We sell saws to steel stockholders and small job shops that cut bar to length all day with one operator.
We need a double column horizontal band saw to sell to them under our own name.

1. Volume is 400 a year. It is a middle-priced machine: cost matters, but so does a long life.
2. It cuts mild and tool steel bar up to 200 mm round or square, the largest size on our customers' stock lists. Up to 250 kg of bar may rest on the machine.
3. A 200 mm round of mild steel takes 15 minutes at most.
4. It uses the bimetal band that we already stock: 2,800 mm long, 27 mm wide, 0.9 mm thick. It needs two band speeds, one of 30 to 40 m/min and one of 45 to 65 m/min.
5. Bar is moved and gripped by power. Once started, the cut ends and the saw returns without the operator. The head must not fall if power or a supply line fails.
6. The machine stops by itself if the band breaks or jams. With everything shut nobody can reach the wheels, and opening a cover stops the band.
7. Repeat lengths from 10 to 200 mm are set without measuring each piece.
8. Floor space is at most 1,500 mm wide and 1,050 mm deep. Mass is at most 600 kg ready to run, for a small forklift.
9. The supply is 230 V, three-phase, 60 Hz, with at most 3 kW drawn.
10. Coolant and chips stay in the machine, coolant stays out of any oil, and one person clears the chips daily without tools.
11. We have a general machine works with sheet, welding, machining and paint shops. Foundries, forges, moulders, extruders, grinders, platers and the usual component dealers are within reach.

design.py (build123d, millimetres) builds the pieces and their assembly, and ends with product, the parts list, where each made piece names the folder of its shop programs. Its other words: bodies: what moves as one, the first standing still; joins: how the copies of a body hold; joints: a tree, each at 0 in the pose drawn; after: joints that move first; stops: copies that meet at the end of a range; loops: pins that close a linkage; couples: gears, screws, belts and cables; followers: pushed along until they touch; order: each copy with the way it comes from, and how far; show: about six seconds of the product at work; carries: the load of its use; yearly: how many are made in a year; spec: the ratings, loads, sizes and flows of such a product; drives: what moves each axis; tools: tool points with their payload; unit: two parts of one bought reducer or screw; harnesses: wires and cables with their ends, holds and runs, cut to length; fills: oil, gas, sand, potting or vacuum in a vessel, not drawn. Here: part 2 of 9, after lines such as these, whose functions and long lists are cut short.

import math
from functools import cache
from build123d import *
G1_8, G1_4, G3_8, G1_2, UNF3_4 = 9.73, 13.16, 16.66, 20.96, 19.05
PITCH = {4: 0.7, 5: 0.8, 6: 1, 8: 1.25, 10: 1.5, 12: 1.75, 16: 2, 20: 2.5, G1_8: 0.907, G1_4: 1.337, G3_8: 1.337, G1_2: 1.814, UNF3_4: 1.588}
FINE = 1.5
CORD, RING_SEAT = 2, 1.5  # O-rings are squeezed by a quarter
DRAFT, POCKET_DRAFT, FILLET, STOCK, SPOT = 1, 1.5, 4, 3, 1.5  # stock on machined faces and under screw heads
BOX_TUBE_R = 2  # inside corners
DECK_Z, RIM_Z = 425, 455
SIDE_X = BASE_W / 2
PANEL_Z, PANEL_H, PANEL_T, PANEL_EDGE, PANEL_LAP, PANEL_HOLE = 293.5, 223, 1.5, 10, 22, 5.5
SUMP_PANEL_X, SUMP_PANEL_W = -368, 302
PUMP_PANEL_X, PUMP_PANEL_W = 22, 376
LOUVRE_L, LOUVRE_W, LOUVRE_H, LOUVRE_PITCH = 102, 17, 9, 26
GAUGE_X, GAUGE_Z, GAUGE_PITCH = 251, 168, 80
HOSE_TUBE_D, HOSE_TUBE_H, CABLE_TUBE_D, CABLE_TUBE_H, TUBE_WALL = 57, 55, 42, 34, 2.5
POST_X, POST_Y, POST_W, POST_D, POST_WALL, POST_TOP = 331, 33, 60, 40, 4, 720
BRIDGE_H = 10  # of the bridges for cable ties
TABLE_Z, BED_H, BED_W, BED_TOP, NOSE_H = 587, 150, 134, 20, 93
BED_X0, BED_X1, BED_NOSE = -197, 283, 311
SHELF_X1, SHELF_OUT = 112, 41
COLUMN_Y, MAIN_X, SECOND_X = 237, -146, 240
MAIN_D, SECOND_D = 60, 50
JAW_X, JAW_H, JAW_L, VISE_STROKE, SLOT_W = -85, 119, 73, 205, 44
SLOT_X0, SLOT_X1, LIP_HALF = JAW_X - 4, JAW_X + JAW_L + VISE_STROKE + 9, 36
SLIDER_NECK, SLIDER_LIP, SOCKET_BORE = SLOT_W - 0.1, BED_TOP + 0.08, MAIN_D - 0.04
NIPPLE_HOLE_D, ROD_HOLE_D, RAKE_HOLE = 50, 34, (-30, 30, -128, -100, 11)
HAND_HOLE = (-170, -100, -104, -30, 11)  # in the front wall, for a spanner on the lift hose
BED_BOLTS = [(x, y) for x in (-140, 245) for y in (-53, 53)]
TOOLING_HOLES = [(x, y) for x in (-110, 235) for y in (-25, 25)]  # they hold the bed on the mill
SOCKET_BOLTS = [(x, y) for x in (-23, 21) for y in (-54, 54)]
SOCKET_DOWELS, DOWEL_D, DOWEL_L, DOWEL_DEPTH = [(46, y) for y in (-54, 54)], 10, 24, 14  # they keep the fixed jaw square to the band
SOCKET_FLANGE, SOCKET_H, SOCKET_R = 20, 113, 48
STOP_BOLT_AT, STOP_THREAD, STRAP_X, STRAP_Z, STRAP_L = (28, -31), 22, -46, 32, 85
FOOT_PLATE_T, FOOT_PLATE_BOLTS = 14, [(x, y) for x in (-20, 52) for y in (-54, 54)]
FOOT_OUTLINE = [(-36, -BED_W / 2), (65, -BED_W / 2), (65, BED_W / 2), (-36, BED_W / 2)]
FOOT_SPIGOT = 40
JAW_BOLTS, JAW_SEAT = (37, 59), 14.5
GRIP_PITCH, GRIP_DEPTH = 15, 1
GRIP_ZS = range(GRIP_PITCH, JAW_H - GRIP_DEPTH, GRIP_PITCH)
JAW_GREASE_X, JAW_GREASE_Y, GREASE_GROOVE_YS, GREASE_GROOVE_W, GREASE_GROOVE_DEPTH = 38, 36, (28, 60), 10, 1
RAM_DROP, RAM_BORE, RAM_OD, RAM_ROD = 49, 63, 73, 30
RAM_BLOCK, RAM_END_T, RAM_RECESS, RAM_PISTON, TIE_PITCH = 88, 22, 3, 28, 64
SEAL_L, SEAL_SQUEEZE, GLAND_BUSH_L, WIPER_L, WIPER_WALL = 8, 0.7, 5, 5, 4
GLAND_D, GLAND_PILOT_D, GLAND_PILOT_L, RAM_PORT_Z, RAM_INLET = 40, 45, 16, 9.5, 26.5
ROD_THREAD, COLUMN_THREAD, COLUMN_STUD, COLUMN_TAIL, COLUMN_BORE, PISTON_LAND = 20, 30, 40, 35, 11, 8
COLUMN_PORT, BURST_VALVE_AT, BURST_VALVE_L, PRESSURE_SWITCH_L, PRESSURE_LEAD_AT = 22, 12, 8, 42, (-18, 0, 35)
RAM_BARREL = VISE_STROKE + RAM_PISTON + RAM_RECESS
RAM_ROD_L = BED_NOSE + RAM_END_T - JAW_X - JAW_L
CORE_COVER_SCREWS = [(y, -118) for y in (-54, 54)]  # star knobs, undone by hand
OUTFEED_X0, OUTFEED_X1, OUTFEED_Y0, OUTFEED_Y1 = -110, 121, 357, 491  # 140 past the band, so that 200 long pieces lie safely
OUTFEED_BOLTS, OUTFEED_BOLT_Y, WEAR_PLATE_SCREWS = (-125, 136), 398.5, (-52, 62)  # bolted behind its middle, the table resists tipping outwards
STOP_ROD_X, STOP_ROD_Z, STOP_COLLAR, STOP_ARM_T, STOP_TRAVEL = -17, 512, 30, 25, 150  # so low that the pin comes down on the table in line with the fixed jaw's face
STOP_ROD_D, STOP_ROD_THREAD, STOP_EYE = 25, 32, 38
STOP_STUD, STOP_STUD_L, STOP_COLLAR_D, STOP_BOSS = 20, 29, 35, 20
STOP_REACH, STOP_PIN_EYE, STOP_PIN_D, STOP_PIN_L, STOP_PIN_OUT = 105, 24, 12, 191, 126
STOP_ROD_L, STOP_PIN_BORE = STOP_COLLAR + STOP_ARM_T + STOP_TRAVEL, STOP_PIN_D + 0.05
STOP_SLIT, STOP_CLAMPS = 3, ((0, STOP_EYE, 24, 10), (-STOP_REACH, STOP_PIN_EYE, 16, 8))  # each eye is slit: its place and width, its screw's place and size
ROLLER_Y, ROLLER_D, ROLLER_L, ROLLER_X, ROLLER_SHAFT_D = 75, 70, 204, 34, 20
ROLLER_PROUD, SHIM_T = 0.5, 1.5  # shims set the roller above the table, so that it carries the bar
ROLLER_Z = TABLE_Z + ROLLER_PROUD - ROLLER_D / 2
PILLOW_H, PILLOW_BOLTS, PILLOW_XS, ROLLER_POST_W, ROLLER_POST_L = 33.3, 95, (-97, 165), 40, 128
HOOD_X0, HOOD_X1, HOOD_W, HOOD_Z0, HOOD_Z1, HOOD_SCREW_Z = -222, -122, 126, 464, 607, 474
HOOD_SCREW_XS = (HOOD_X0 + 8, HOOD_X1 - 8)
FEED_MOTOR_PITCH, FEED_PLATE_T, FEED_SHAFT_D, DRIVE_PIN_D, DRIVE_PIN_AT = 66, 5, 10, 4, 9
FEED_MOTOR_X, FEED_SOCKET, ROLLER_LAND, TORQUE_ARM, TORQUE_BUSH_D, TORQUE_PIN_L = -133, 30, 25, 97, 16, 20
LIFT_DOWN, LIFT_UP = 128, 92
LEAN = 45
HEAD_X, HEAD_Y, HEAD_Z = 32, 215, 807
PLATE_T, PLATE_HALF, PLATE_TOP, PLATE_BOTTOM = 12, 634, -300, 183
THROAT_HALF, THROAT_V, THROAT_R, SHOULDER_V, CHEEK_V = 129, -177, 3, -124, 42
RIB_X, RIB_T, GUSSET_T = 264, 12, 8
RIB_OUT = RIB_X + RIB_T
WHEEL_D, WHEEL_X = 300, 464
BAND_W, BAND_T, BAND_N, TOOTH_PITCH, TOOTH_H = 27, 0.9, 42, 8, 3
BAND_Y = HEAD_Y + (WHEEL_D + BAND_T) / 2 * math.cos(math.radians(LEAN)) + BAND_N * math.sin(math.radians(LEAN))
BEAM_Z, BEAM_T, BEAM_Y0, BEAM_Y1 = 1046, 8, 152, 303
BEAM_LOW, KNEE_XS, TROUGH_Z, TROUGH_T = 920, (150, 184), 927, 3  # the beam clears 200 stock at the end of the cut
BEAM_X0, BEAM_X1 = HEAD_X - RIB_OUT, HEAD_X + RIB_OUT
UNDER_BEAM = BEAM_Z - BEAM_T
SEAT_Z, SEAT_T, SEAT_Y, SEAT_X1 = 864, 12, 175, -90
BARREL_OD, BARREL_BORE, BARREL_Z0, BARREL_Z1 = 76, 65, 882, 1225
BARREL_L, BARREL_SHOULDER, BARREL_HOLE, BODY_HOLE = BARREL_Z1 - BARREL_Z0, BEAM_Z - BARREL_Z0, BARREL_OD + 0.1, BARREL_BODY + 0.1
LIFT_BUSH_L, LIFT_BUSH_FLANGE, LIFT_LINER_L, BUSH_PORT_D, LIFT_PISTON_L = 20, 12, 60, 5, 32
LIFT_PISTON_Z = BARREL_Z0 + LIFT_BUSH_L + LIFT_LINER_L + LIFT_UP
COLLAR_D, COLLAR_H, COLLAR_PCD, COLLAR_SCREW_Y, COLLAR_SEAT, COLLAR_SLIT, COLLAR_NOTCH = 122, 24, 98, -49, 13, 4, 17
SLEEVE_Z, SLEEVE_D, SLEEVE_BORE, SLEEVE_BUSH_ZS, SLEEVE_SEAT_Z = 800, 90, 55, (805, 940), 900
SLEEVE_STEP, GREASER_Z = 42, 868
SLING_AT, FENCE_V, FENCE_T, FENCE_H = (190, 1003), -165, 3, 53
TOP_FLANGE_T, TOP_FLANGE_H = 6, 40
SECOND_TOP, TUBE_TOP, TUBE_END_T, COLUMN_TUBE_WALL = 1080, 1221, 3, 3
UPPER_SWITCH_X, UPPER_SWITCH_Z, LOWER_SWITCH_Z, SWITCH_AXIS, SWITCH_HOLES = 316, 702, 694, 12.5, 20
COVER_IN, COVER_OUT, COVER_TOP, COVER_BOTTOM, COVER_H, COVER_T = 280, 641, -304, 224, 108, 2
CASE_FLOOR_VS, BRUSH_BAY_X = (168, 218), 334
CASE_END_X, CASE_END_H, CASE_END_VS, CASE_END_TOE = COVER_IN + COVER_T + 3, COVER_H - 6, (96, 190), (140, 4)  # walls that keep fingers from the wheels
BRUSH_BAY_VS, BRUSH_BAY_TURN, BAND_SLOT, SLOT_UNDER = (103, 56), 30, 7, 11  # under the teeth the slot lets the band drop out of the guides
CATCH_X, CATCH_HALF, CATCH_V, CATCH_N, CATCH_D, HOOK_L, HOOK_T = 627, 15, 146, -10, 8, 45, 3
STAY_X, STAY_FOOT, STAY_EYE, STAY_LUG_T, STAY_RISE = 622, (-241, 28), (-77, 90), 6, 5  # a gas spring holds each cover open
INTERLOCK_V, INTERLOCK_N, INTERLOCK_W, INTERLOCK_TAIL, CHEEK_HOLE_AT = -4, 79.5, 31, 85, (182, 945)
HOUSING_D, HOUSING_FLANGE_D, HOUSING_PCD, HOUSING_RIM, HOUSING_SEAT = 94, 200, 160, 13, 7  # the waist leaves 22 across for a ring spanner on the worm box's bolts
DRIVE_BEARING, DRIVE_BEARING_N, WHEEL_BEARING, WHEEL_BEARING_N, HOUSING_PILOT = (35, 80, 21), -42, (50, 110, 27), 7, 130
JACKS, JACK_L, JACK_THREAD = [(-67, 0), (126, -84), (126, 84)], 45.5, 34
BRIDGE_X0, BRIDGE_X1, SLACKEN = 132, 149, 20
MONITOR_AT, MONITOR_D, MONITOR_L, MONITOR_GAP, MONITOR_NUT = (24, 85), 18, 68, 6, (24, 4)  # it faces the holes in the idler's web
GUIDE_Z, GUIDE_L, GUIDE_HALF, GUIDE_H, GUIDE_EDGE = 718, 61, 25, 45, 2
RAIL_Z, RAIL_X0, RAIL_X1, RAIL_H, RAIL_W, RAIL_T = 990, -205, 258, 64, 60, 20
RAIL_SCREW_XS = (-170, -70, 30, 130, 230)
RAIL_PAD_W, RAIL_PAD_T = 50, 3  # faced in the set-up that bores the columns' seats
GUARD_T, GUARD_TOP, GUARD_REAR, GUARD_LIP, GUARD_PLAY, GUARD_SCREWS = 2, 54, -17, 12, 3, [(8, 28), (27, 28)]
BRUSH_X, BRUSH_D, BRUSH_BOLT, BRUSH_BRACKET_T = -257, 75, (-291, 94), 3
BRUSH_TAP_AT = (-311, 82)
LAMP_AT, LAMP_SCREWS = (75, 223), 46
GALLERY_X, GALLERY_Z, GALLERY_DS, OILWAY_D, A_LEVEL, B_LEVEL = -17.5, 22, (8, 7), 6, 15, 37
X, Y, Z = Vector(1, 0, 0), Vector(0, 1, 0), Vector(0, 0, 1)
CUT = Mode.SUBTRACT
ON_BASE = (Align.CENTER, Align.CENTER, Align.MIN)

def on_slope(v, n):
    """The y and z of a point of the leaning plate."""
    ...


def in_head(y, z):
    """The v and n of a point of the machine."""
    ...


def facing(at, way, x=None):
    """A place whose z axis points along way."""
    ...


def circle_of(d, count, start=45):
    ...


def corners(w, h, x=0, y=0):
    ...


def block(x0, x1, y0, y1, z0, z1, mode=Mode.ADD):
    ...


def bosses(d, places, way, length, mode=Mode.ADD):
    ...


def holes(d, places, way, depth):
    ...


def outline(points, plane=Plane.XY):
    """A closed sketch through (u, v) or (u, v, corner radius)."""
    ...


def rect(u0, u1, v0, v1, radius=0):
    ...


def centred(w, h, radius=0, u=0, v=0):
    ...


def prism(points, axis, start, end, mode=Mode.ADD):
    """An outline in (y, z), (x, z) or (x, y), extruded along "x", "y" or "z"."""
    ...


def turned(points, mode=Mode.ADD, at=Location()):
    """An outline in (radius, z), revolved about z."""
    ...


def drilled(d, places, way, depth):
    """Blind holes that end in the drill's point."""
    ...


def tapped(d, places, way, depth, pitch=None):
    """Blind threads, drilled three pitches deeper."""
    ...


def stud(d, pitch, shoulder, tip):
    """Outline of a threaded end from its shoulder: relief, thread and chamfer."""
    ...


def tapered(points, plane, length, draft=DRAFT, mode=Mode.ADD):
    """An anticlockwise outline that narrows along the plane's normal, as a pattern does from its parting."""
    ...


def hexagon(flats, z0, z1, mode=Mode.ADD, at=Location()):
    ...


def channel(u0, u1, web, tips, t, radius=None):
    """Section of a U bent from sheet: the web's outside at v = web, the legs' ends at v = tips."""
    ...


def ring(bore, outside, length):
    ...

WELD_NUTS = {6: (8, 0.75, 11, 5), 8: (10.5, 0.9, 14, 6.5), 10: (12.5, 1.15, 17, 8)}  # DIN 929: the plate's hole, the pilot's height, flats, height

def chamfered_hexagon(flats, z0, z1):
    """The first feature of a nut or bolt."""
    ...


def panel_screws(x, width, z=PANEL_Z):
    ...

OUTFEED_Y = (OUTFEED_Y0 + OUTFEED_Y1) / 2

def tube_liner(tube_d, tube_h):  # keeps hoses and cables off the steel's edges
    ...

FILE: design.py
def make_large_liner():
    return tube_liner(HOSE_TUBE_D, HOSE_TUBE_H)


def make_small_liner():
    return tube_liner(CABLE_TUBE_D, CABLE_TUBE_H)


@cache
def make_tie_bridge():  # its legs stand on z = 0; cables lie on it along y
    with BuildPart() as part:
        prism(channel(-15, 15, BRIDGE_H, 0, 2), "x", -11, 11)
    return part.part


UPPER_SWITCH_SCREWS = [(UPPER_SWITCH_X - POST_X, 0, UPPER_SWITCH_Z - DECK_Z + s * SWITCH_HOLES / 2) for s in (-1, 1)]
LOWER_SWITCH_SCREWS = [(s * SWITCH_HOLES / 2, POST_D, LOWER_SWITCH_Z - DECK_Z) for s in (-1, 1)]


def make_switch_post():
    half, t = POST_W / 2, POST_WALL
    with BuildPart() as part:
        prism(rect(-half, half, 0, POST_D, t + BOX_TUBE_R), "z", 0, POST_TOP - DECK_Z)
        prism(rect(t - half, half - t, t, POST_D - t, BOX_TUBE_R), "z", 0, POST_TOP - DECK_Z, CUT)
        holes(4, UPPER_SWITCH_SCREWS, Y, t)
        holes(4, LOWER_SWITCH_SCREWS, -Y, t)
    return part.part


def make_post_cap():
    with BuildPart() as part:
        prism(rect(1 - POST_W / 2, POST_W / 2 - 1, 1, POST_D - 1, 5), "z", 0, 4)
    return part.part


TORQUE_PIN_AT = (-ROLLER_POST_W / 2, 0, ROLLER_Z - TORQUE_ARM - DECK_Z)


@cache
def make_roller_post():
    high = ROLLER_Z - PILLOW_H - SHIM_T - DECK_Z
    with BuildPart() as part:
        Box(ROLLER_POST_W, ROLLER_POST_L, high, align=ON_BASE)
        holes(10, [(0, s * PILLOW_BOLTS / 2, high) for s in (-1, 1)], -Z, 22)
        tapped(6, [TORQUE_PIN_AT], X, 13)
    return part.part


@cache
def make_roller_shim():
    with BuildPart() as part:
        prism(centred(ROLLER_POST_W - 2, ROLLER_POST_L - 2, 8), "z", 0, SHIM_T)
        holes(11, [(0, s * PILLOW_BOLTS / 2, 0) for s in (-1, 1)], Z, SHIM_T)
    return part.part


def make_motor_stand():
    with BuildPart() as part:
        prism(channel(-HOOD_W / 2 - 3, HOOD_W / 2 + 3, 0, 59, 3), "x", HOOD_X0, HOOD_X1)
        holes(6.6, [(x, -HOOD_W, HOOD_SCREW_Z - DECK_Z) for x in HOOD_SCREW_XS], Y, 2 * HOOD_W)
    return part.part


def make_motor_plate():  # the torque arm of the gear motor, which rides on the roller's shaft and needs no aligning; origin: the motor's face
    tip = -TORQUE_ARM - TORQUE_BUSH_D
    with BuildPart() as part:
        prism([(45, 42, 10), (-45, 42, 10), (-45, -42, 10), (-TORQUE_BUSH_D, tip, 10), (TORQUE_BUSH_D, tip, 10), (45, -42, 10)], "x", 0, FEED_PLATE_T)
        holes(24, [(0, 0, 0)], X, FEED_PLATE_T)
        holes(TORQUE_BUSH_D, [(0, 0, -TORQUE_ARM)], X, FEED_PLATE_T)
        holes(5, [(0, y, z) for y, z in corners(FEED_MOTOR_PITCH, FEED_MOTOR_PITCH)], X, FEED_PLATE_T)
    return part.part


def make_torque_bush():  # the arm lies on z = 0
    r, t = TORQUE_BUSH_D / 2, FEED_PLATE_T
    with BuildPart() as part:
        turned([(3.9, -4), (r + 2, -4, 1), (r + 2, 0), (r + 0.1, 0), (r + 0.1, t + 2, 1), (3.9, t + 2)])
    return part.part


def make_roller_hood():
    with BuildPart() as part:
        prism(channel(-HOOD_W / 2, HOOD_W / 2, HOOD_Z1 - HOOD_Z0, 0, 3, 36), "x", HOOD_X0, HOOD_X1)
        holes(WELD_NUTS[6][0], [(x, -HOOD_W, HOOD_SCREW_Z - HOOD_Z0) for x in HOOD_SCREW_XS], Y, 2 * HOOD_W)
    return part.part


@cache
def louvre_wedge():  # a punched hood has flat slopes
    with BuildPart() as part:
        prism([(-LOUVRE_W / 2, 0), (LOUVRE_W / 2, 0), (-LOUVRE_W / 2, LOUVRE_H)], "x", -LOUVRE_L / 2, LOUVRE_L / 2)
        prism([(-LOUVRE_L / 2, 0), (LOUVRE_L / 2, 0), (LOUVRE_L / 2 - LOUVRE_H, LOUVRE_H), (LOUVRE_H - LOUVRE_L / 2, LOUVRE_H)], "y", -LOUVRE_W, LOUVRE_W, Mode.INTERSECT)
    return part.part


def louvre_field(spacing, rise):
    return [(s * spacing / 2, rise + k * LOUVRE_PITCH) for s in (-1, 1) for k in range(-2, 3)]


SUMP_LOUVRES, PUMP_LOUVRES = louvre_field(112, 0), louvre_field(146, 6)


def louvre_panel(width, louvres):
    with BuildPart() as part:
        prism(rect(-width / 2, width / 2, -PANEL_H / 2, PANEL_H / 2), "z", 0, PANEL_T)
        holes(PANEL_HOLE, [(x, y, 0) for x, y in panel_screws(0, width, 0)], Z, PANEL_T)
        add([Pos(x, y, PANEL_T) * louvre_wedge() for x, y in louvres])
        add([Pos(x, y, 0) * louvre_wedge() for x, y in louvres], mode=CUT)
    return part.part


def make_sump_panel():
    return louvre_panel(SUMP_PANEL_W, SUMP_LOUVRES)


def make_pump_panel():
    return louvre_panel(PUMP_PANEL_W, PUMP_LOUVRES)


@cache
def make_drain_plug():
    with BuildPart() as part:
        chamfered_hexagon(10, 3, 9)
        turned([(0, -8), (5, -8), (5, 0), (8, 0), (8, 3), (0, 3)])
    return part.part


GAUGE_BOLTS = [(0, s * GAUGE_PITCH / 2, 0) for s in (-1, 1)]


def make_gauge_glass():
    with BuildPart() as part:
        prism(rect(-18, 18, -57, 57, 5), "z", 0, 15)
        with Locations((0, 8, 15)), GridLocations(10, 3, 2, 11):  # the thermometer's scale and stem
            Box(5, 0.6, 0.8, mode=CUT)
        bosses(3, [(0, -23, 15)], Y, 48)
        holes(10.2, GAUGE_BOLTS, Z, 15)
    return part.part


def make_gauge_frame():
    with BuildPart() as part:
        prism(rect(-20, 20, -59, 59, 7), "z", 0, 17)
        fillet(part.edges().group_by(Axis.Z)[-1], 3)
        prism(rect(-18, 18, -57, 57, 5), "z", 0, 15, CUT)
        prism(rect(-9, 9, -29, 29, 2), "z", 15, 17, CUT)
        holes(10.2, GAUGE_BOLTS, Z, 17)
    return part.part


@cache
def make_gauge_bolt():  # hollow, M10
    with BuildPart() as part:
        chamfered_hexagon(14, 1.5, 7)
        turned([(2, -32), (5, -32), (5, 0), (9, 0), (9, 1.5), (0, 1.5), (0, -6), (2, -6)])
        holes(3, [(0, -5, -9)], Y, 10)
    return part.part


# ================================================================ vise, columns and roller
TIES = corners(TIE_PITCH, TIE_PITCH)


def bed_casting():  # poured with the table down; a sling passes through the arch
    half, low, shelf = BED_W / 2, -BED_H - STOCK, BED_W / 2 + SHELF_OUT
    parting = Plane((0, 0, STOCK), x_dir=X, z_dir=-Z)
    hollow = [(BED_X0 + 18, 41, 12), (SLOT_X0 - 27, 41, 12), (SLOT_X0 - 15, 49, 12), (SLOT_X1 - 2, 49, 12), (SLOT_X1 + 10, 41, 12), (BED_X1 - 22, 41, 12)]
    with BuildPart() as part:
        tapered(rect(JAW_X, SHELF_X1, -shelf, 0, FILLET), parting, 50)  # carries the stock up to the band
        prism([(shelf, -16), (half - SHELF_OUT, -52), (shelf, -52)], "x", JAW_X, SHELF_X1, CUT)
        tapered(rect(BED_X0, BED_NOSE + STOCK + 2, -half, half, FILLET), parting, STOCK - low)
        fillet([edge for edge in part.edges() if half - 1 < edge.center().Y < half - 0.1 and JAW_X - 1 < edge.center().X < SHELF_X1 + 1], FILLET)
        prism([(BED_X1 + STOCK + 1.2, -NOSE_H, FILLET), (BED_NOSE + 10, -NOSE_H), (BED_NOSE + 10, low), (BED_X1 + STOCK, low)], "y", -half, half, CUT)
        prism([(183, low), (150, -125, 60), (-28, -125, 60), (-61, low)], "y", -half, half, CUT)
        tapered([(x, -y, r) for x, y, r in hollow] + hollow[::-1], Plane.XY.offset(low), BED_H - BED_TOP, POCKET_DRAFT, CUT)
        fillet(part.faces().filter_by(Plane.XY).group_by(Axis.Z)[-2].edges(), FILLET)
        tapered(rect(SLOT_X0 + STOCK, SLOT_X1 - STOCK, STOCK - SLOT_W / 2, SLOT_W / 2 - STOCK, 8), Plane.XY.offset(-BED_TOP - STOCK), BED_TOP + 2 * STOCK, POCKET_DRAFT, CUT)
    return part.part


JAW_SLOT, JAW_LIPS = rect(SLOT_X0, SLOT_X1, -SLOT_W / 2, SLOT_W / 2, 8.5), rect(SLOT_X0 - 10, SLOT_X1 + 10, -LIP_HALF, LIP_HALF, 22)


def make_bed():  # origin: on the table's face, in the plane of the columns
    with BuildPart() as part:
        add(bed_casting())
        prism([(BED_X0, 0), (BED_NOSE, 0), (BED_NOSE, -NOSE_H), (BED_X1, -NOSE_H), (BED_X1, -BED_H), (BED_X0, -BED_H)], "y", -BED_W, BED_W, Mode.INTERSECT)
        prism(JAW_SLOT, "z", -BED_TOP, 0, CUT)
        prism(JAW_LIPS, "z", -BED_H, -BED_TOP, CUT)
        holes(ROD_HOLE_D, [(BED_NOSE, 0, -RAM_DROP)], -X, 60)
        holes(GLAND_PILOT_D, [(BED_NOSE, 0, -RAM_DROP)], -X, GLAND_PILOT_L)  # locates the cylinder
        tapped(10, [(BED_NOSE, y, z - RAM_DROP) for y, z in TIES], -X, 22)
        holes(NIPPLE_HOLE_D, [(MAIN_X, 0, 0)], -Z, BED_TOP + STOCK + FILLET)  # for the lift's oil nipple
        holes(6.6, [(x, y, 0) for x, y in TOOLING_HOLES], -Z, BED_TOP + STOCK)
        tapped(8, [(MAIN_X + x, y, 0) for x, y in SOCKET_BOLTS] + [(SECOND_X + x, y, 0) for x, y in FOOT_PLATE_BOLTS], -Z, 18)
        drilled(DOWEL_D - 0.02, [(MAIN_X + x, y, 0) for x, y in SOCKET_DOWELS], -Z, DOWEL_DEPTH)
        tapped(12, [(x, y, -BED_H) for x, y in BED_BOLTS], Z, 26)
        tapped(6, [(BED_X1, y, z) for y, z in CORE_COVER_SCREWS], -X, 16)
        prism(rect(*RAKE_HOLE), "x", BED_X1 - 30, BED_X1, CUT)  # chips are raked out here
        prism(rect(*HAND_HOLE), "y", BED_W / 4, BED_W / 2, CUT)
    return part.part


def make_bed_end_cover():
    with BuildPart() as part:
        prism(rect(-64, 64, -134, -94, 3), "x", 0, 2)
        holes(6.6, [(0, y, z) for y, z in CORE_COVER_SCREWS], X, 2)
    return part.part


def grip_grooves(face):
    """V grooves across a jaw's face keep the stock from lifting."""
    with BuildSketch(Plane.XZ) as grooves:
        with Locations(*[(face, z) for z in GRIP_ZS]):
            RegularPolygon(GRIP_DEPTH, 4)
    extrude(grooves.sketch, BED_W / 2, both=True, mode=CUT)


def socket_casting():
    face, half, parting = JAW_X - MAIN_X, BED_W / 2, Plane.XY.offset(-STOCK)
    flange, top = SOCKET_FLANGE + SPOT, SOCKET_H + SPOT
    with BuildPart() as part:
        with BuildSketch(parting) as tower:
            Circle(SOCKET_R)
            add(outline(rect(0, face, -42, 42)))
            add(outline(rect(face - 23, face + 20, -half - 20, half + 20)))
            fillet([corner for corner in tower.vertices() if abs(abs(corner.Y) - 42) < 0.1], FILLET)
        extrude(amount=JAW_H + STOCK, taper=DRAFT)
        block(-BED_W, BED_W, -BED_W, BED_W, -STOCK, flange)
        fillet(part.faces().filter_by(Plane.XY).sort_by(Axis.Z)[1].inner_wires()[0].edges(), FILLET - 1)
        tapered(rect(-SOCKET_R - 3.5, face + STOCK + 2, -half, half, FILLET), parting, JAW_H + STOCK, mode=Mode.INTERSECT)
        prism([(-half, top), (face - 22, top, FILLET), (face - 18, JAW_H), (-half, JAW_H)], "y", -half, half, CUT)
    return part.part


def make_column_socket():  # with the fixed jaw; origin: on the column's axis at the table
    with BuildPart() as part:
        add(socket_casting())
        block(-BED_W, JAW_X - MAIN_X, -BED_W, BED_W, 0, BED_W, Mode.INTERSECT)
        grip_grooves(JAW_X - MAIN_X)
        holes(SOCKET_BORE, [(0, 0, 0)], Z, JAW_H)
        holes(9, [(x, y, 0) for x, y in SOCKET_BOLTS], Z, SOCKET_FLANGE)
        holes(18, [(x, y, SOCKET_FLANGE) for x, y in SOCKET_BOLTS], Z, JAW_H)
        drilled(DOWEL_D, [(x, y, 0) for x, y in SOCKET_DOWELS], Z, DOWEL_DEPTH)
        holes(16, [(*STOP_BOLT_AT, SOCKET_H)], Z, JAW_H)
        tapped(8, [(*STOP_BOLT_AT, SOCKET_H)], -Z, STOP_THREAD)
        holes(16, [(STRAP_X, 0, STRAP_Z)], -X, STOCK)
        holes(8, [(0, 0, STRAP_Z)], -X, SOCKET_R)
    return part.part


def make_transport_strap():  # hangs here in use; for shipping it is turned up and bolted to the lowered head over a spacer
    with BuildPart() as part:
        prism(rect(-15, 15, -100, 20, 12), "z", 0, 5)
        holes(9, [(0, 0, 0), (0, -STRAP_L, 0)], Z, 5)
    return part.part


def make_main_column():  # the lift's fixed piston rod: oil rises through its bore
    top, r = LIFT_PISTON_Z - TABLE_Z, MAIN_D / 2
    with BuildPart() as part:
        turned([(0, -COLUMN_TAIL), (13, -COLUMN_TAIL), (14, 1 - COLUMN_TAIL), (14, 0, 2), (r - 1, 0), (r, 3), (r, top - 3), (r - 1, top),
                *stud(COLUMN_THREAD, FINE, top, top + COLUMN_STUD), (0, top + COLUMN_STUD)])
        holes(COLUMN_BORE, [(0, 0, -COLUMN_TAIL)], Z, COLUMN_TAIL + top + COLUMN_STUD)
        tapped(G1_4, [(0, 0, -COLUMN_TAIL)], Z, COLUMN_PORT)
    return part.part


def make_burst_valve():  # in the column's port; it shuts when more oil leaves than the feed valve passes, and its disc and spring are left out
    with BuildPart() as part:
        turned([(2.5, 0), (G1_4 / 2, 0), (G1_4 / 2, BURST_VALVE_L), (4.75, BURST_VALVE_L), (4.75, 2 * BURST_VALVE_L), (2.5, 2 * BURST_VALVE_L)])
        hexagon(6, 0, 4, CUT)
    return part.part


def piston(bore, size, length):
    """Its O-ring's seat is at z = 0, against the rod's shoulder; oil gets under the relieved crown."""
    r, root, seat, land = bore / 2 - 0.03, bore / 2 - 5, size / 2 + 2.8, PISTON_LAND
    turned([(size / 2, RING_SEAT), (seat, RING_SEAT), (seat, 0), (root - 4, 0), (root - 4, 1), (r - 0.5, 1), (r, 1.5), (r, land), (root, land), (root, land + SEAL_L),
            (r, land + SEAL_L), (r, length - 1.5), (r - 0.5, length - 1), (root - 4, length - 1), (root - 4, length), (size / 2, length)])


def make_lift_piston():
    with BuildPart() as part:
        piston(BARREL_BORE, COLUMN_THREAD, LIFT_PISTON_L)
        add(ring(40, BARREL_BORE - 0.06, 2))  # the stroke's upper stop
        drilled(4, [(s * 19.5, 0, LIFT_PISTON_L) for s in (-1, 1)], -Z, 6)  # for a pin spanner
    return part.part


def make_second_column():  # its spigot is welded from below
    top, r = SECOND_TOP - TABLE_Z, FOOT_SPIGOT / 2 - 0.05
    with BuildPart() as part:
        turned([(0, 6), (r - 1, 6), (r, 7), (r, FOOT_PLATE_T), (SECOND_D / 2, FOOT_PLATE_T), (SECOND_D / 2, top - 4), (SECOND_D / 2 - 2, top), (0, top)])
    return part.part


def make_column_foot():
    with BuildPart() as part:
        prism(FOOT_OUTLINE, "z", 0, FOOT_PLATE_T)
        with Locations((0, 0, FOOT_PLATE_T)):
            CounterSinkHole(FOOT_SPIGOT / 2, FOOT_SPIGOT / 2 + 1, counter_sink_angle=90)
        holes(9, [(x, y, 0) for x, y in FOOT_PLATE_BOLTS], Z, FOOT_PLATE_T)
        holes(14, [(x, y, FOOT_PLATE_T) for x, y in FOOT_PLATE_BOLTS], -Z, 8)
    return part.part


def jaw_casting():
    half, floor = BED_W / 2, JAW_SEAT + SPOT
    with BuildPart() as part:
        tapered(rect(-STOCK - 2, 2 * JAW_L, -half, half, FILLET), Plane.XY.offset(-STOCK), JAW_H + STOCK)
        tapered(rect(20, JAW_L + 20, 13 - half, half - 13, 2 * FILLET), Plane((0, 0, JAW_H), x_dir=X, z_dir=-Z), JAW_H - floor, POCKET_DRAFT, CUT)
        fillet(part.faces().filter_by(Plane.XY).sort_by(Axis.Z)[1].edges(), FILLET)
        prism([(JAW_L, -STOCK), (JAW_L - 0.5, floor + 2, FILLET), (24, JAW_H), (2 * JAW_L, JAW_H), (2 * JAW_L, -STOCK)], "y", -half, half, CUT)
    return part.part


JAW_GREASERS = [(JAW_GREASE_X, s * JAW_GREASE_Y, JAW_SEAT) for s in (-1, 1)]


def make_moving_jaw():  # origin: foot of its face; a nipple and a groove spread grease over each of the bed's ways
    inner, outer = GREASE_GROOVE_YS
    with BuildPart() as part:
        add(jaw_casting())
        block(0, BED_W, -BED_W, BED_W, 0, BED_W, Mode.INTERSECT)
        holes(11, [(x, 0, 0) for x in JAW_BOLTS], Z, JAW_SEAT)
        holes(18, [(x, 0, JAW_SEAT) for x in JAW_BOLTS] + JAW_GREASERS, Z, JAW_H)
        holes(8, JAW_GREASERS, -Z, JAW_SEAT)  # M8 x 1
        with BuildSketch(), Locations(*[(JAW_GREASE_X, s * (inner + outer) / 2) for s in (-1, 1)]):
            SlotOverall(outer - inner, GREASE_GROOVE_W, rotation=90)
        extrude(amount=GREASE_GROOVE_DEPTH, mode=CUT)
        grip_grooves(0)
    return part.part


def make_jaw_slider():  # runs under the bed's lips
    with BuildPart() as part:
        neck, lip, half = SLIDER_NECK / 2, -SLIDER_LIP, LIP_HALF - 1
        prism([(-neck, 0), (neck, 0), (neck, lip), (half, lip), (half, -68), (-half, -68), (-half, lip), (-neck, lip)], "x", 5, JAW_L)
        tapped(10, [(x, 0, 0) for x in JAW_BOLTS], -Z, 20)
        tapped(ROD_THREAD, [(JAW_L, 0, -RAM_DROP)], -X, 33, FINE)
    return part.part


def make_vise_rod():  # origin: its shoulder at the slider
    r, tail, tip = RAM_ROD / 2, -30, RAM_ROD_L + RAM_PISTON - 1
    with BuildPart() as part:
        turned([(0, tail), *reversed(stud(ROD_THREAD, FINE, 0, tail)), (r - 1, 0), (r, 3), (r, RAM_ROD_L - 0.5), (r - 0.5, RAM_ROD_L),
                *stud(ROD_THREAD, FINE, RAM_ROD_L, tip), (0, tip)])
    return part.part


PISTON_LOCK_Z = 21.5


def make_vise_piston():
    with BuildPart() as part:
        piston(RAM_BORE, ROD_THREAD, RAM_PISTON)
        drilled(5, [(s * 17, 0, RAM_PISTON) for s in (-1, 1)], -Z, 6)  # for a pin spanner
        holes(6, [(0, 0, PISTON_LOCK_Z)], Y, RAM_BORE)  # a set screw locks it on the rod
    return part.part


def make_vise_barrel():
    bore, r = RAM_BORE / 2, RAM_OD / 2
    end = [(bore, 2), (bore + 0.7, 0), (r - 2.6, 0), (r - 2.6, RING_SEAT), (r, RING_SEAT)]  # lead-in and the O-ring's rebate
    with BuildPart() as part:
        turned(end + [(radius, RAM_BARREL - z) for radius, z in reversed(end)])
    return part.part


def cylinder_port(out):
    tapped(G1_4, [out * RAM_BLOCK / 2 + Z * RAM_PORT_Z], -out, 12.5)
    drilled(OILWAY_D, [out * RAM_INLET + Z * RAM_END_T], -Z, RAM_END_T - RAM_PORT_Z + 3)


def cylinder_end():
    """Outer face on z = 0, the barrel's recess above, the G1/4 port towards -y."""
    half = RAM_BLOCK / 2
    prism(rect(-half, half, -half, half, 8), "z", 0, RAM_END_T)
    holes(RAM_OD + 0.1, [(0, 0, RAM_END_T)], -Z, RAM_RECESS)
    holes(10.5, [(x, y, 0) for x, y in TIES], Z, RAM_END_T)
    cylinder_port(-Y)


def make_cylinder_head():
    with BuildPart() as part:
        cylinder_end()
        holes(RAM_ROD + 1, [(0, 0, 0)], Z, RAM_END_T)
        holes(GLAND_D, [(0, 0, 0)], Z, GLAND_BUSH_L + SEAL_L)  # for rod seal and gland bush
    return part.part


def make_gland_bush():  # guides the rod, holds its wiper, keeps its seal in and centres the cylinder on the bed
    r, wiper, pilot, spigot, end = RAM_ROD / 2 + 0.04, RAM_ROD / 2 + 4, GLAND_PILOT_D / 2 - 0.02, GLAND_D / 2 - 0.02, 0.1 - GLAND_PILOT_L
    with BuildPart() as part:
        turned([(r, end + WIPER_L), (wiper, end + WIPER_L), (wiper, end), (pilot - 0.5, end), (pilot, end + 0.5), (pilot, 0), (spigot, 0), (spigot, GLAND_BUSH_L), (r, GLAND_BUSH_L)])
    return part.part


def make_cylinder_cap():
    with BuildPart() as part:
        cylinder_end()
        cylinder_port(-X)  # for the pressure switch
    return part.part


def make_pressure_switch():  # G1/4 stud towards -z; it makes when the vise grips
    with BuildPart() as part:
        chamfered_hexagon(19, 0, 10)
        turned([(0, -10), (G1_4 / 2, -10), (G1_4 / 2, 10), (12, 10), (12, PRESSURE_SWITCH_L, 2), (0, PRESSURE_SWITCH_L)])
        bosses(9, [PRESSURE_LEAD_AT], X, 10)
        holes(3, [(0, 0, -10)], Z, 18)
    return part.part


@cache
def make_tie_rod():
    with BuildPart() as part:
        bosses(10, [(0, 0, 0)], -Z, 310)
    return part.part


OUTFEED_H, OUTFEED_HALF, OUTFEED_FOOT, WEAR_PLATE_T, WEAR_SCREW_Y = TABLE_Z - DECK_Z, (OUTFEED_Y1 - OUTFEED_Y0) / 2, 16, 16, -37
WEAR_SCREW_SEAT = OUTFEED_H - WEAR_PLATE_T - 18  # the plate is screwed from below
WEAR_POCKET = rect(-91, 101, -OUTFEED_HALF - 15, 60.5 - OUTFEED_HALF, 6)
ROD_PAD, ROD_PAD_H = rect(STOP_ROD_X - 28, STOP_ROD_X + 28, OUTFEED_HALF, OUTFEED_HALF + 24, 11), 97

def outfeed_casting():
    x0, x1, foot, under, leg = OUTFEED_X0, OUTFEED_X1, OUTFEED_FOOT + SPOT + 1, WEAR_SCREW_SEAT - SPOT - 1, 15
    left, right, chin = STOP_ROD_X - STOP_BOSS, STOP_ROD_X + STOP_BOSS, STOP_ROD_Z - DECK_Z - STOP_BOSS
    boss = [(left, under, 6), (left, chin, STOP_BOSS - 1), (right, chin, STOP_BOSS - 1), (right, under, 6)]
    low, top = -STOCK - 1, OUTFEED_H + STOCK + 1
    with BuildPart() as part:
        tapered([(x0 - 28, low), (x0 + leg, low), (x0 + leg, under, 12), *boss, (x1 - leg, under, 12), (x1 - leg, low), (x1 + 28, low), (x1 + 28, foot, 3), (x1, foot, FILLET),
                 (x1, top, 3), (x0, top, 3), (x0, foot, FILLET), (x0 - 28, foot, 3)], Plane.XZ.offset(-OUTFEED_HALF - SPOT), 2 * OUTFEED_HALF + SPOT)
    return part.part


def make_outfeed_table():  # origin: on the deck, midway across the table
    rod, screws = (STOP_ROD_X, OUTFEED_HALF, STOP_ROD_Z - DECK_Z), [(x, WEAR_SCREW_Y, WEAR_SCREW_SEAT) for x in WEAR_PLATE_SCREWS]
    with BuildPart() as part:
        add(outfeed_casting())
        block(-SIDE_X, SIDE_X, -BED_W, BED_W, 0, OUTFEED_H, Mode.INTERSECT)
        prism(WEAR_POCKET, "z", OUTFEED_H - WEAR_PLATE_T, OUTFEED_H, CUT)
        holes(6.6, screws, Z, OUTFEED_H)
        holes(12, screws, -Z, STOCK)
        holes(11, [(x, OUTFEED_BOLT_Y - OUTFEED_Y, 0) for x in OUTFEED_BOLTS], Z, OUTFEED_FOOT)
        holes(18, [(x, OUTFEED_BOLT_Y - OUTFEED_Y, OUTFEED_FOOT) for x in OUTFEED_BOLTS], Z, 10)
        prism(ROD_PAD, "z", OUTFEED_H - ROD_PAD_H, OUTFEED_H, CUT)
        tapped(STOP_STUD, [rod], -Y, STOP_ROD_THREAD)
    return part.part


def make_wear_plate():
    with BuildPart() as part:
        block(JAW_X, 95, -OUTFEED_HALF, 60 - OUTFEED_HALF, -WEAR_PLATE_T, 0)
        tapped(6, [(x, WEAR_SCREW_Y, -WEAR_PLATE_T) for x in WEAR_PLATE_SCREWS], Z, 8.5)
    return part.part


def make_stop_rod():
    r, collar, tail = STOP_ROD_D / 2 - 0.03, STOP_COLLAR_D / 2, -STOP_STUD_L
    with BuildPart() as part:
        turned([(0, tail), *reversed(stud(STOP_STUD, PITCH[STOP_STUD], 0, tail)), (collar, 0), (collar, STOP_COLLAR), (r, STOP_COLLAR), (r, STOP_ROD_L - 0.5), (r - 0.5, STOP_ROD_L), (0, STOP_ROD_L)])
        tapped(8, [(0, 0, STOP_ROD_L)], -Z, 20)
        holes(12, [(-collar, 0, STOP_COLLAR / 2)], X, STOP_COLLAR_D)  # for a tommy bar
    return part.part


def stop_arm_blank():
    with BuildPart() as part:
        prism([(0, -13), (0, 13), (-STOP_REACH, 9), (-STOP_REACH, -9)], "z", 0, STOP_ARM_T)
        for x, eye, y, screw in STOP_CLAMPS:
            bosses(eye, [(x, 0, 0)], Z, STOP_ARM_T)
            prism([(x - eye / 2, 0), (x + eye / 2, 0), (x + eye / 2, y + screw + 2, 3), (x - eye / 2, y + screw + 2, 3)], "z", 0, STOP_ARM_T)
    return part.part


def make_stop_arm():  # lies swung aside; turned up, its pin meets the stock's end
    with BuildPart() as part:
        add(stop_arm_blank())
        with Locations(facing((0, 0, 0), -Z)):
            CounterSinkHole(STOP_ROD_D / 2, STOP_ROD_D / 2 + 1, counter_sink_angle=90)
        holes(STOP_PIN_BORE, [(-STOP_REACH, 0, 0)], Z, STOP_ARM_T)
        for (x, eye, y, screw), out in zip(STOP_CLAMPS, (X, -X)):
            block(x - STOP_SLIT / 2, x + STOP_SLIT / 2, 0, 2 * y, 0, STOP_ARM_T, CUT)
            holes(screw + 1, [(x, y, STOP_ARM_T / 2)], out, eye / 2)
            holes(screw, [(x, y, STOP_ARM_T / 2)], -out, eye / 2)
    return part.part


def make_roller():
    with BuildPart() as part:
        Cylinder(ROLLER_D / 2, ROLLER_L)
        chamfer(part.edges().filter_by(GeomType.CIRCLE), 1.5)
        Cylinder(11, ROLLER_L, mode=CUT)
    return part.part


def make_roller_shaft():  # origin: the roller's middle; the motor's shaft is pinned in its end
    r, seat, half, start, end = ROLLER_SHAFT_D / 2 + 0.01, 11.025, ROLLER_L / 2, FEED_MOTOR_X + 1 - ROLLER_X, PILLOW_XS[1] + 20 - ROLLER_X
    land = [(r, half), (seat - 0.5, half), (seat, half - 2), (seat, half - ROLLER_LAND), (seat - 0.5, half - ROLLER_LAND - 3)]
    with BuildPart() as part:
        turned([(0, start), (r - 0.5, start), (r, start + 0.5), *[(radius, -z) for radius, z in land], *reversed(land), (r, end - 1), (r - 1, end), (0, end)])
        drilled(FEED_SHAFT_D + 0.02, [(0, 0, start)], Z, FEED_SOCKET)
        holes(DRIVE_PIN_D, [(-ROLLER_SHAFT_D, 0, FEED_MOTOR_X + DRIVE_PIN_AT - ROLLER_X)], X, 2 * ROLLER_SHAFT_D)
    return part.part


def make_feed_motor_shaft():
    with BuildPart() as part:
        bosses(FEED_SHAFT_D, [(0, 0, -20)], Z, 48)
        holes(DRIVE_PIN_D - 0.03, [(-FEED_SHAFT_D, 0, DRIVE_PIN_AT)], X, 2 * FEED_SHAFT_D)
    return part.part


@cache
def make_pillow_block():  # feet as UCP204; origin: on the shaft's axis, which is x
    with BuildPart() as part:
        prism(rect(-19, 19, -63.5, 63.5, 8), "z", -PILLOW_H, 14 - PILLOW_H)
        turned([(0, -23), (21, -23, 2), (22, -17), (32, -16, 4), (32, 16, 4), (22, 17), (21, 23, 2), (0, 23)], at=facing((0, 0, 0), X))
        bosses(16, [(0, s * 30, -20) for s in (-1, 1)], Z, 32)  # the cap's bolts
        bosses(12, [(0, s * 31, 12) for s in (-1, 1)], Z, 7)
        for s in (-1, 1):  # lips of cap and base, and the joint between them
            prism(rect(-20, 20, -36, 36, 5), "z", s * 0.3, s * 4)
        turned([(0, 28), (7, 28), (7, 33.5), (4, 33.5), (4, 32.5), (0, 32.5)])  # grease plug
        holes(ROLLER_SHAFT_D + 0.4, [(-23, 0, 0)], X, 46)
        holes(28.3, [(-15.55, 0, 0)], X, 31.1)
        holes(13, [(0, s * PILLOW_BOLTS / 2, -PILLOW_H) for s in (-1, 1)], Z, 14)
    return part.part


def make_feed_motor():  # flange on z = 0, body below
    with BuildPart() as part:
        prism(rect(-40, 40, -40, 40, 7), "z", -8, 0)
        turned([(0, -8), (39, -8), (39, -84, 5), (0, -84)])
        holes(5.5, [(x, y, 0) for x, y in corners(FEED_MOTOR_PITCH, FEED_MOTOR_PITCH)], -Z, 8)
        holes(10.1, [(0, 0, 0)], -Z, 20)
    return part.part


@cache
def make_limit_switch():  # back on z = 0, plunger towards +y, screws on y = 0
    with BuildPart() as part:
        prism(rect(-15.5, 15.5, -52, 6, 2), "z", 0, 26)
        prism(rect(-14, 14, -50, -7, 2), "z", 26, 29)
        block(-11, 11, 6, 15, 1.5, 23.5)
        bosses(4.5, [(x, 15, z) for x, z in corners(16, 16, 0, SWITCH_AXIS)], Y, 1.5)  # screws of head and lid
        bosses(5, [(0, -1, 26)], Z, 2)
        hexagon(17, 0, 8, at=facing((0, -52, SWITCH_AXIS), -Y))
        bosses(16, [(0, -60, SWITCH_AXIS)], -Y, 17)
        holes(13.4, [(0, -52, SWITCH_AXIS)], -Y, 25)  # takes the conduit
        holes(4.3, [(s * SWITCH_HOLES / 2, 0, 0) for s in (-1, 1)], Z, 26)
        holes(8.1, [(0, 15, SWITCH_AXIS)], -Y, 20)
    return part.part


@cache
def make_switch_plunger():
    with BuildPart() as part:
        bosses(8, [(0, 1, SWITCH_AXIS)], Y, 23)
        bosses(11, [(0, 25.5, SWITCH_AXIS - 2.5)], Z, 5)
    return part.part


# ================================================================ head frame: leaning pieces are drawn in the head's frame
# The band's 9 kN draws the wheels 0.35 together and toes each in by 0.13 degrees, which the jack screws trim; away from the welds' ends the plates work at under 60 MPa.
# The sleeve moves 0.1 towards the barrel, so the second column's foot is screwed down with the band taut.
def make_back_plate():
    half = [(THROAT_HALF, THROAT_V, THROAT_R), (THROAT_HALF, SHOULDER_V), (RIB_X, SHOULDER_V, THROAT_R), (RIB_X, CHEEK_V), (RIB_OUT, CHEEK_V), (RIB_OUT, 126), (336, PLATE_BOTTOM),
            (PLATE_HALF, PLATE_BOTTOM, 20), (PLATE_HALF, PLATE_TOP, 20)]
    with BuildPart() as part:
        prism(half + [(-x, *rest) for x, *rest in reversed(half)], "z", 0, PLATE_T)
        holes(HOUSING_PILOT, [(-WHEEL_X, 0, 0)], Z, PLATE_T)
        holes(8, [(x - WHEEL_X, v, 0) for x, v in circle_of(HOUSING_PCD, 4)], Z, PLATE_T)
        prism(rect(WHEEL_X - SLACKEN - 24, WHEEL_X + 34, -24, 24, 23), "z", 0, PLATE_T, CUT)  # for the idler's shaft
        holes(12, [(WHEEL_X + x, v, 0) for x, v in JACKS], Z, PLATE_T)
        holes(MONITOR_D + 0.5, [Vector(MONITOR_AT) + X * WHEEL_X], Z, PLATE_T)
        holes(9, [(*BRUSH_BOLT, 0)], Z, PLATE_T)
        holes(G1_8, [(*BRUSH_TAP_AT, 0)], Z, PLATE_T)
    return part.part


def make_top_flange():
    with BuildPart() as part:
        block(-610, 610, 0, TOP_FLANGE_T, 0, TOP_FLANGE_H)
    return part.part


def make_band_fence():  # narrows the trough over the return strand to a slot that only the band passes; its legs shut the wheel cases
    tips = PLATE_TOP + TOP_FLANGE_T - FENCE_V
    with BuildPart() as part:
        prism(channel(-RIB_OUT, RIB_OUT, FENCE_T, tips, FENCE_T), "z", 0, FENCE_H)
        prism([(tips, TOP_FLANGE_H), (tips + FENCE_H - TOP_FLANGE_H, FENCE_H), (tips, FENCE_H)], "x", -RIB_OUT, RIB_OUT, CUT)
    return part.part


def make_idler_case_floor():  # shuts the case between the plate's edge and the cover, but for a slit that drains it
    (top, bottom), inner = CASE_FLOOR_VS, CASE_END_X + FENCE_T
    with BuildPart() as part:
        prism([(inner, top + inner - BRUSH_BAY_X, 2), (BRUSH_BAY_X, top), (PLATE_HALF, top, 2), (PLATE_HALF, bottom, 2), (inner, bottom, 2)], "z", 0, FENCE_T)
    return part.part


def make_drive_case_floor():  # its upturned end parts the wheel from the brush
    (top, bottom), t, x, high = CASE_FLOOR_VS, FENCE_T, -BRUSH_BAY_X, CASE_END_H - PLATE_T
    with BuildPart() as part:
        prism([(-PLATE_HALF, 0), (x, 0, 2 * t), (x, high), (x - t, high), (x - t, t, t), (-PLATE_HALF, t)], "y", top, bottom)
        prism([(bottom, 20), (bottom, high), (bottom - 11, high)], "x", x - t, x, CUT)  # the cover's edge swings past
    return part.part


def band_slot(x):
    """Through the wall from x outwards: it follows the twisted band, and opens towards the cover for a new one."""
    _, y, z, lean = cutting_strand(HEAD_X + x)
    middle, turn = Vector(in_head(y, z)), math.radians(LEAN - lean)
    along, across = Vector(-math.sin(turn), math.cos(turn)), Vector(math.cos(turn), math.sin(turn)) * BAND_SLOT / 2
    foot, knee, mitre = middle - along * (BAND_W / 2 + SLOT_UNDER), middle + along * BAND_W / 2, Vector(1, math.tan(turn / 2)) * BAND_SLOT / 2
    sides = [[(*tuple(foot + across * s)[:2], 2), tuple(knee + mitre * s)[:2], (knee.X + s * BAND_SLOT / 2, COVER_H)][::s] for s in (1, -1)]
    prism(sides[0] + sides[1], "x", *sorted((x, x + math.copysign(FENCE_T, x))), CUT)


def make_idler_case_end():  # fills the cover's opening; the sliding guard passes round it
    (top, bottom), (toe_v, toe_n), play = CASE_END_VS, CASE_END_TOE, GUARD_PLAY
    front, inner, outer = BAND_Y + GUIDE_HALF - play, BAND_Y + GUARD_REAR + GUARD_T + play, BAND_Y + GUARD_REAR - play
    roof, lip = GUIDE_Z + GUARD_TOP - GUARD_T - play, GUIDE_Z + GUARD_TOP - GUARD_LIP - play
    guard = [in_head(y, z) for y, z in ((front, roof), (inner, roof), (inner, lip), (outer, lip))]
    with BuildPart() as part:
        prism([(top, PLATE_T), (toe_v, PLATE_T), (toe_v, toe_n, 2), (bottom, toe_n, 2), (bottom, sum(guard[0]) - bottom, 2), *[(*at, 2) for at in guard], (top, sum(guard[-1]) - top, 2)],
              "x", CASE_END_X, CASE_END_X + FENCE_T)
        band_slot(CASE_END_X)
    return part.part


def make_drive_case_end():  # goes on from the floor's upturned end, round the brush's bay to the cover's inner wall
    (v0, v1), x0, turn, t = BRUSH_BAY_VS, -BRUSH_BAY_X, math.radians(BRUSH_BAY_TURN), FENCE_T
    x1 = x0 + (v0 - v1) * math.tan(turn)
    with BuildPart() as part:
        prism([(x0, CASE_FLOOR_VS[0]), (x0 - t, CASE_FLOOR_VS[0]), (x0 - t, v0 - t * math.tan(turn / 2), 2 * t), (x1 - t * math.tan(math.pi / 4 - turn / 2), v1 - t, 2 * t),
               (-CASE_END_X, v1 - t), (-CASE_END_X, v1), (x1, v1, t), (x0, v0, t)], "z", PLATE_T, CASE_END_H)
        band_slot(x0)
    return part.part


def make_trough_floor():  # ties the plate's shoulders to the beam, and covers the return strand's teeth from below
    with BuildPart() as part:
        block(BEAM_X0, BEAM_X1, sum(on_slope(0, PLATE_T)) - TROUGH_Z, BEAM_Y0, 0, TROUGH_T)
    return part.part


@cache
def make_rib():
    with BuildPart() as part:
        prism([(-260, 0), (-260, -22), (-226, -56), (-42, -56), (-42, 0)], "x", 0, RIB_T)
    return part.part


def gusset(length, flat, high):
    with BuildPart() as part:
        prism([(0, 0), (length, 0), (length, -9), (flat, -high), (0, -high)], "y", 0, GUSSET_T)
    return part.part


def make_drive_gusset():
    return gusset(-162, -113, 51)


def make_small_gusset():
    return gusset(-70, -4, 51)


def make_idler_gusset():
    return gusset(232, 181, 49)


@cache
def make_catch_lug():  # the shut cover rests on its outer end
    with BuildPart() as part:
        block(-CATCH_HALF, CATCH_HALF, CATCH_N, -CATCH_N, 2 * CATCH_N, 0)
        holes(CATCH_D + 0.1, [(-CATCH_HALF, 0, CATCH_N)], X, 2 * CATCH_HALF)
        holes(6, [(0, 0, CATCH_N)], -Z, -CATCH_N)  # a screw here locks the catch pin
    return part.part


@cache
def make_stay_lug():  # origin: where the pivot screw seats; its foot lies towards -y
    foot = PLATE_T - STAY_FOOT[1]
    with BuildPart() as part:
        prism([(-22, foot), (22, foot), (9, 10, 8), (-9, 10, 8)], "z", -STAY_LUG_T, 0)
        holes(6, [(0, 0, 0)], -Z, STAY_LUG_T)
    return part.part


# Upright pieces are drawn in the machine's frame, each from its own face.
@cache
def make_cheek():  # its rear edge leaves a trough for the band's return strand
    rear, front = BEAM_Y0 + BEAM_T, BEAM_Y1 - BEAM_T
    with BuildPart() as part:
        prism([on_slope(-130, PLATE_T), on_slope(CHEEK_V, PLATE_T), (front, 792), (front, UNDER_BEAM), (rear, UNDER_BEAM), (rear, 925)], "x", 0, RIB_T)
        holes(34, [(0, *SLING_AT)], X, RIB_T)  # for the crane's hooks
        holes(18, [(0, *CHEEK_HOLE_AT)], X, RIB_T)  # for the cover switch's wires
        holes(8, [(0, COLUMN_Y, TABLE_Z + STRAP_Z + STRAP_L + LIFT_DOWN)], X, RIB_T)  # for the transport strap's bolt
        holes(4, [(0, *on_slope(INTERLOCK_V, INTERLOCK_N + s * SWITCH_HOLES / 2)) for s in (-1, 1)], X, RIB_T)
    return part.part


def make_inner_cheek():
    with BuildPart() as part:
        prism(rect(BEAM_Y0 + BEAM_T, BEAM_Y1 - BEAM_T, SEAT_Z + SEAT_T, UNDER_BEAM), "x", -BEAM_T, 0)
        prism(rect(168, 215, 925, 1015, 15), "x", -BEAM_T, 0, CUT)  # for the coolant hose
    return part.part


def make_beam_top():
    with BuildPart() as part:
        prism([(BEAM_X0, BEAM_Y0), (BEAM_X1, BEAM_Y0), (BEAM_X1, BEAM_Y1, 6), (BEAM_X0, BEAM_Y1, 6)], "z", 0, BEAM_T)
        holes(BODY_HOLE, [(MAIN_X, COLUMN_Y, 0)], Z, BEAM_T)
        holes(SLEEVE_BORE + 3, [(SECOND_X, COLUMN_Y, 0)], Z, BEAM_T)
        holes(8, [(MAIN_X + x, COLUMN_Y + y, 0) for x, y in circle_of(COLLAR_PCD, 3, 90)], Z, BEAM_T)
        holes(5, [(x, y, 0) for x, y in corners(LAMP_SCREWS, LAMP_SCREWS, *LAMP_AT)], Z, BEAM_T)
        holes(20, [(*LAMP_AT, 0)], Z, BEAM_T)
    return part.part


def make_beam_front():  # the strut between the wheels; its knees brace the seats of barrel and sleeve
    with BuildPart() as part:
        prism([(BEAM_X0, SEAT_Z), (SEAT_X1, SEAT_Z), (SEAT_X1, BEAM_LOW, 8), (KNEE_XS[0], BEAM_LOW, 20), (KNEE_XS[1], SEAT_Z), (BEAM_X1, SEAT_Z), (BEAM_X1, UNDER_BEAM),
               (BEAM_X0, UNDER_BEAM)], "y", 0, BEAM_T)
        holes(8, [(x, 0, RAIL_Z) for x in RAIL_SCREW_XS], Y, BEAM_T)
    return part.part


def make_rail_pad():  # origin: middle line of its back
    with BuildPart() as part:
        block(RAIL_X0, RAIL_X1, 0, RAIL_PAD_T, -RAIL_PAD_W / 2, RAIL_PAD_W / 2)
        holes(9, [(x, 0, 0) for x in RAIL_SCREW_XS], Y, RAIL_PAD_T)
    return part.part


def make_beam_rear():
    with BuildPart() as part:
        block(BEAM_X0, BEAM_X1, 0, BEAM_T, TROUGH_Z, UNDER_BEAM)
    return part.part


def make_barrel_seat():
    x0, front = BEAM_X0 + RIB_T, BEAM_Y1 - BEAM_T
    with BuildPart() as part:
        block(x0, SEAT_X1, SEAT_Y, front, 0, SEAT_T)
        holes(MAIN_D + 2 * WIPER_WALL, [(MAIN_X, COLUMN_Y, 0)], Z, SEAT_T)  # the wiper's seat
        holes(BARREL_HOLE, [(MAIN_X, COLUMN_Y, BARREL_Z0 - LIFT_BUSH_FLANGE - SEAT_Z)], Z, SEAT_T)
    return part.part


def make_sleeve_seat():
    with BuildPart() as part:
        block(SECOND_X - 56, BEAM_X1 - RIB_T, SEAT_Y - 5, BEAM_Y1 - BEAM_T, 0, SEAT_T)
        holes(SLEEVE_D + 0.4, [(SECOND_X, COLUMN_Y, 0)], Z, SEAT_T)
    return part.part


def make_guide_sleeve():
    top, r = UNDER_BEAM - SLEEVE_Z, SLEEVE_D / 2
    with BuildPart() as part:
        turned([(SLEEVE_BORE / 2, WIPER_L), (SECOND_D / 2 + WIPER_WALL, WIPER_L), (SECOND_D / 2 + WIPER_WALL, 0), (39, 0), (40, 1), (40, SLEEVE_STEP),
                (r - 2, SLEEVE_STEP), (r, SLEEVE_STEP + 2), (r, top), (SLEEVE_BORE / 2, top)])
        holes(8, [(0, 0, GREASER_Z - SLEEVE_Z)], -Y, r)  # M8 x 1
    return part.part
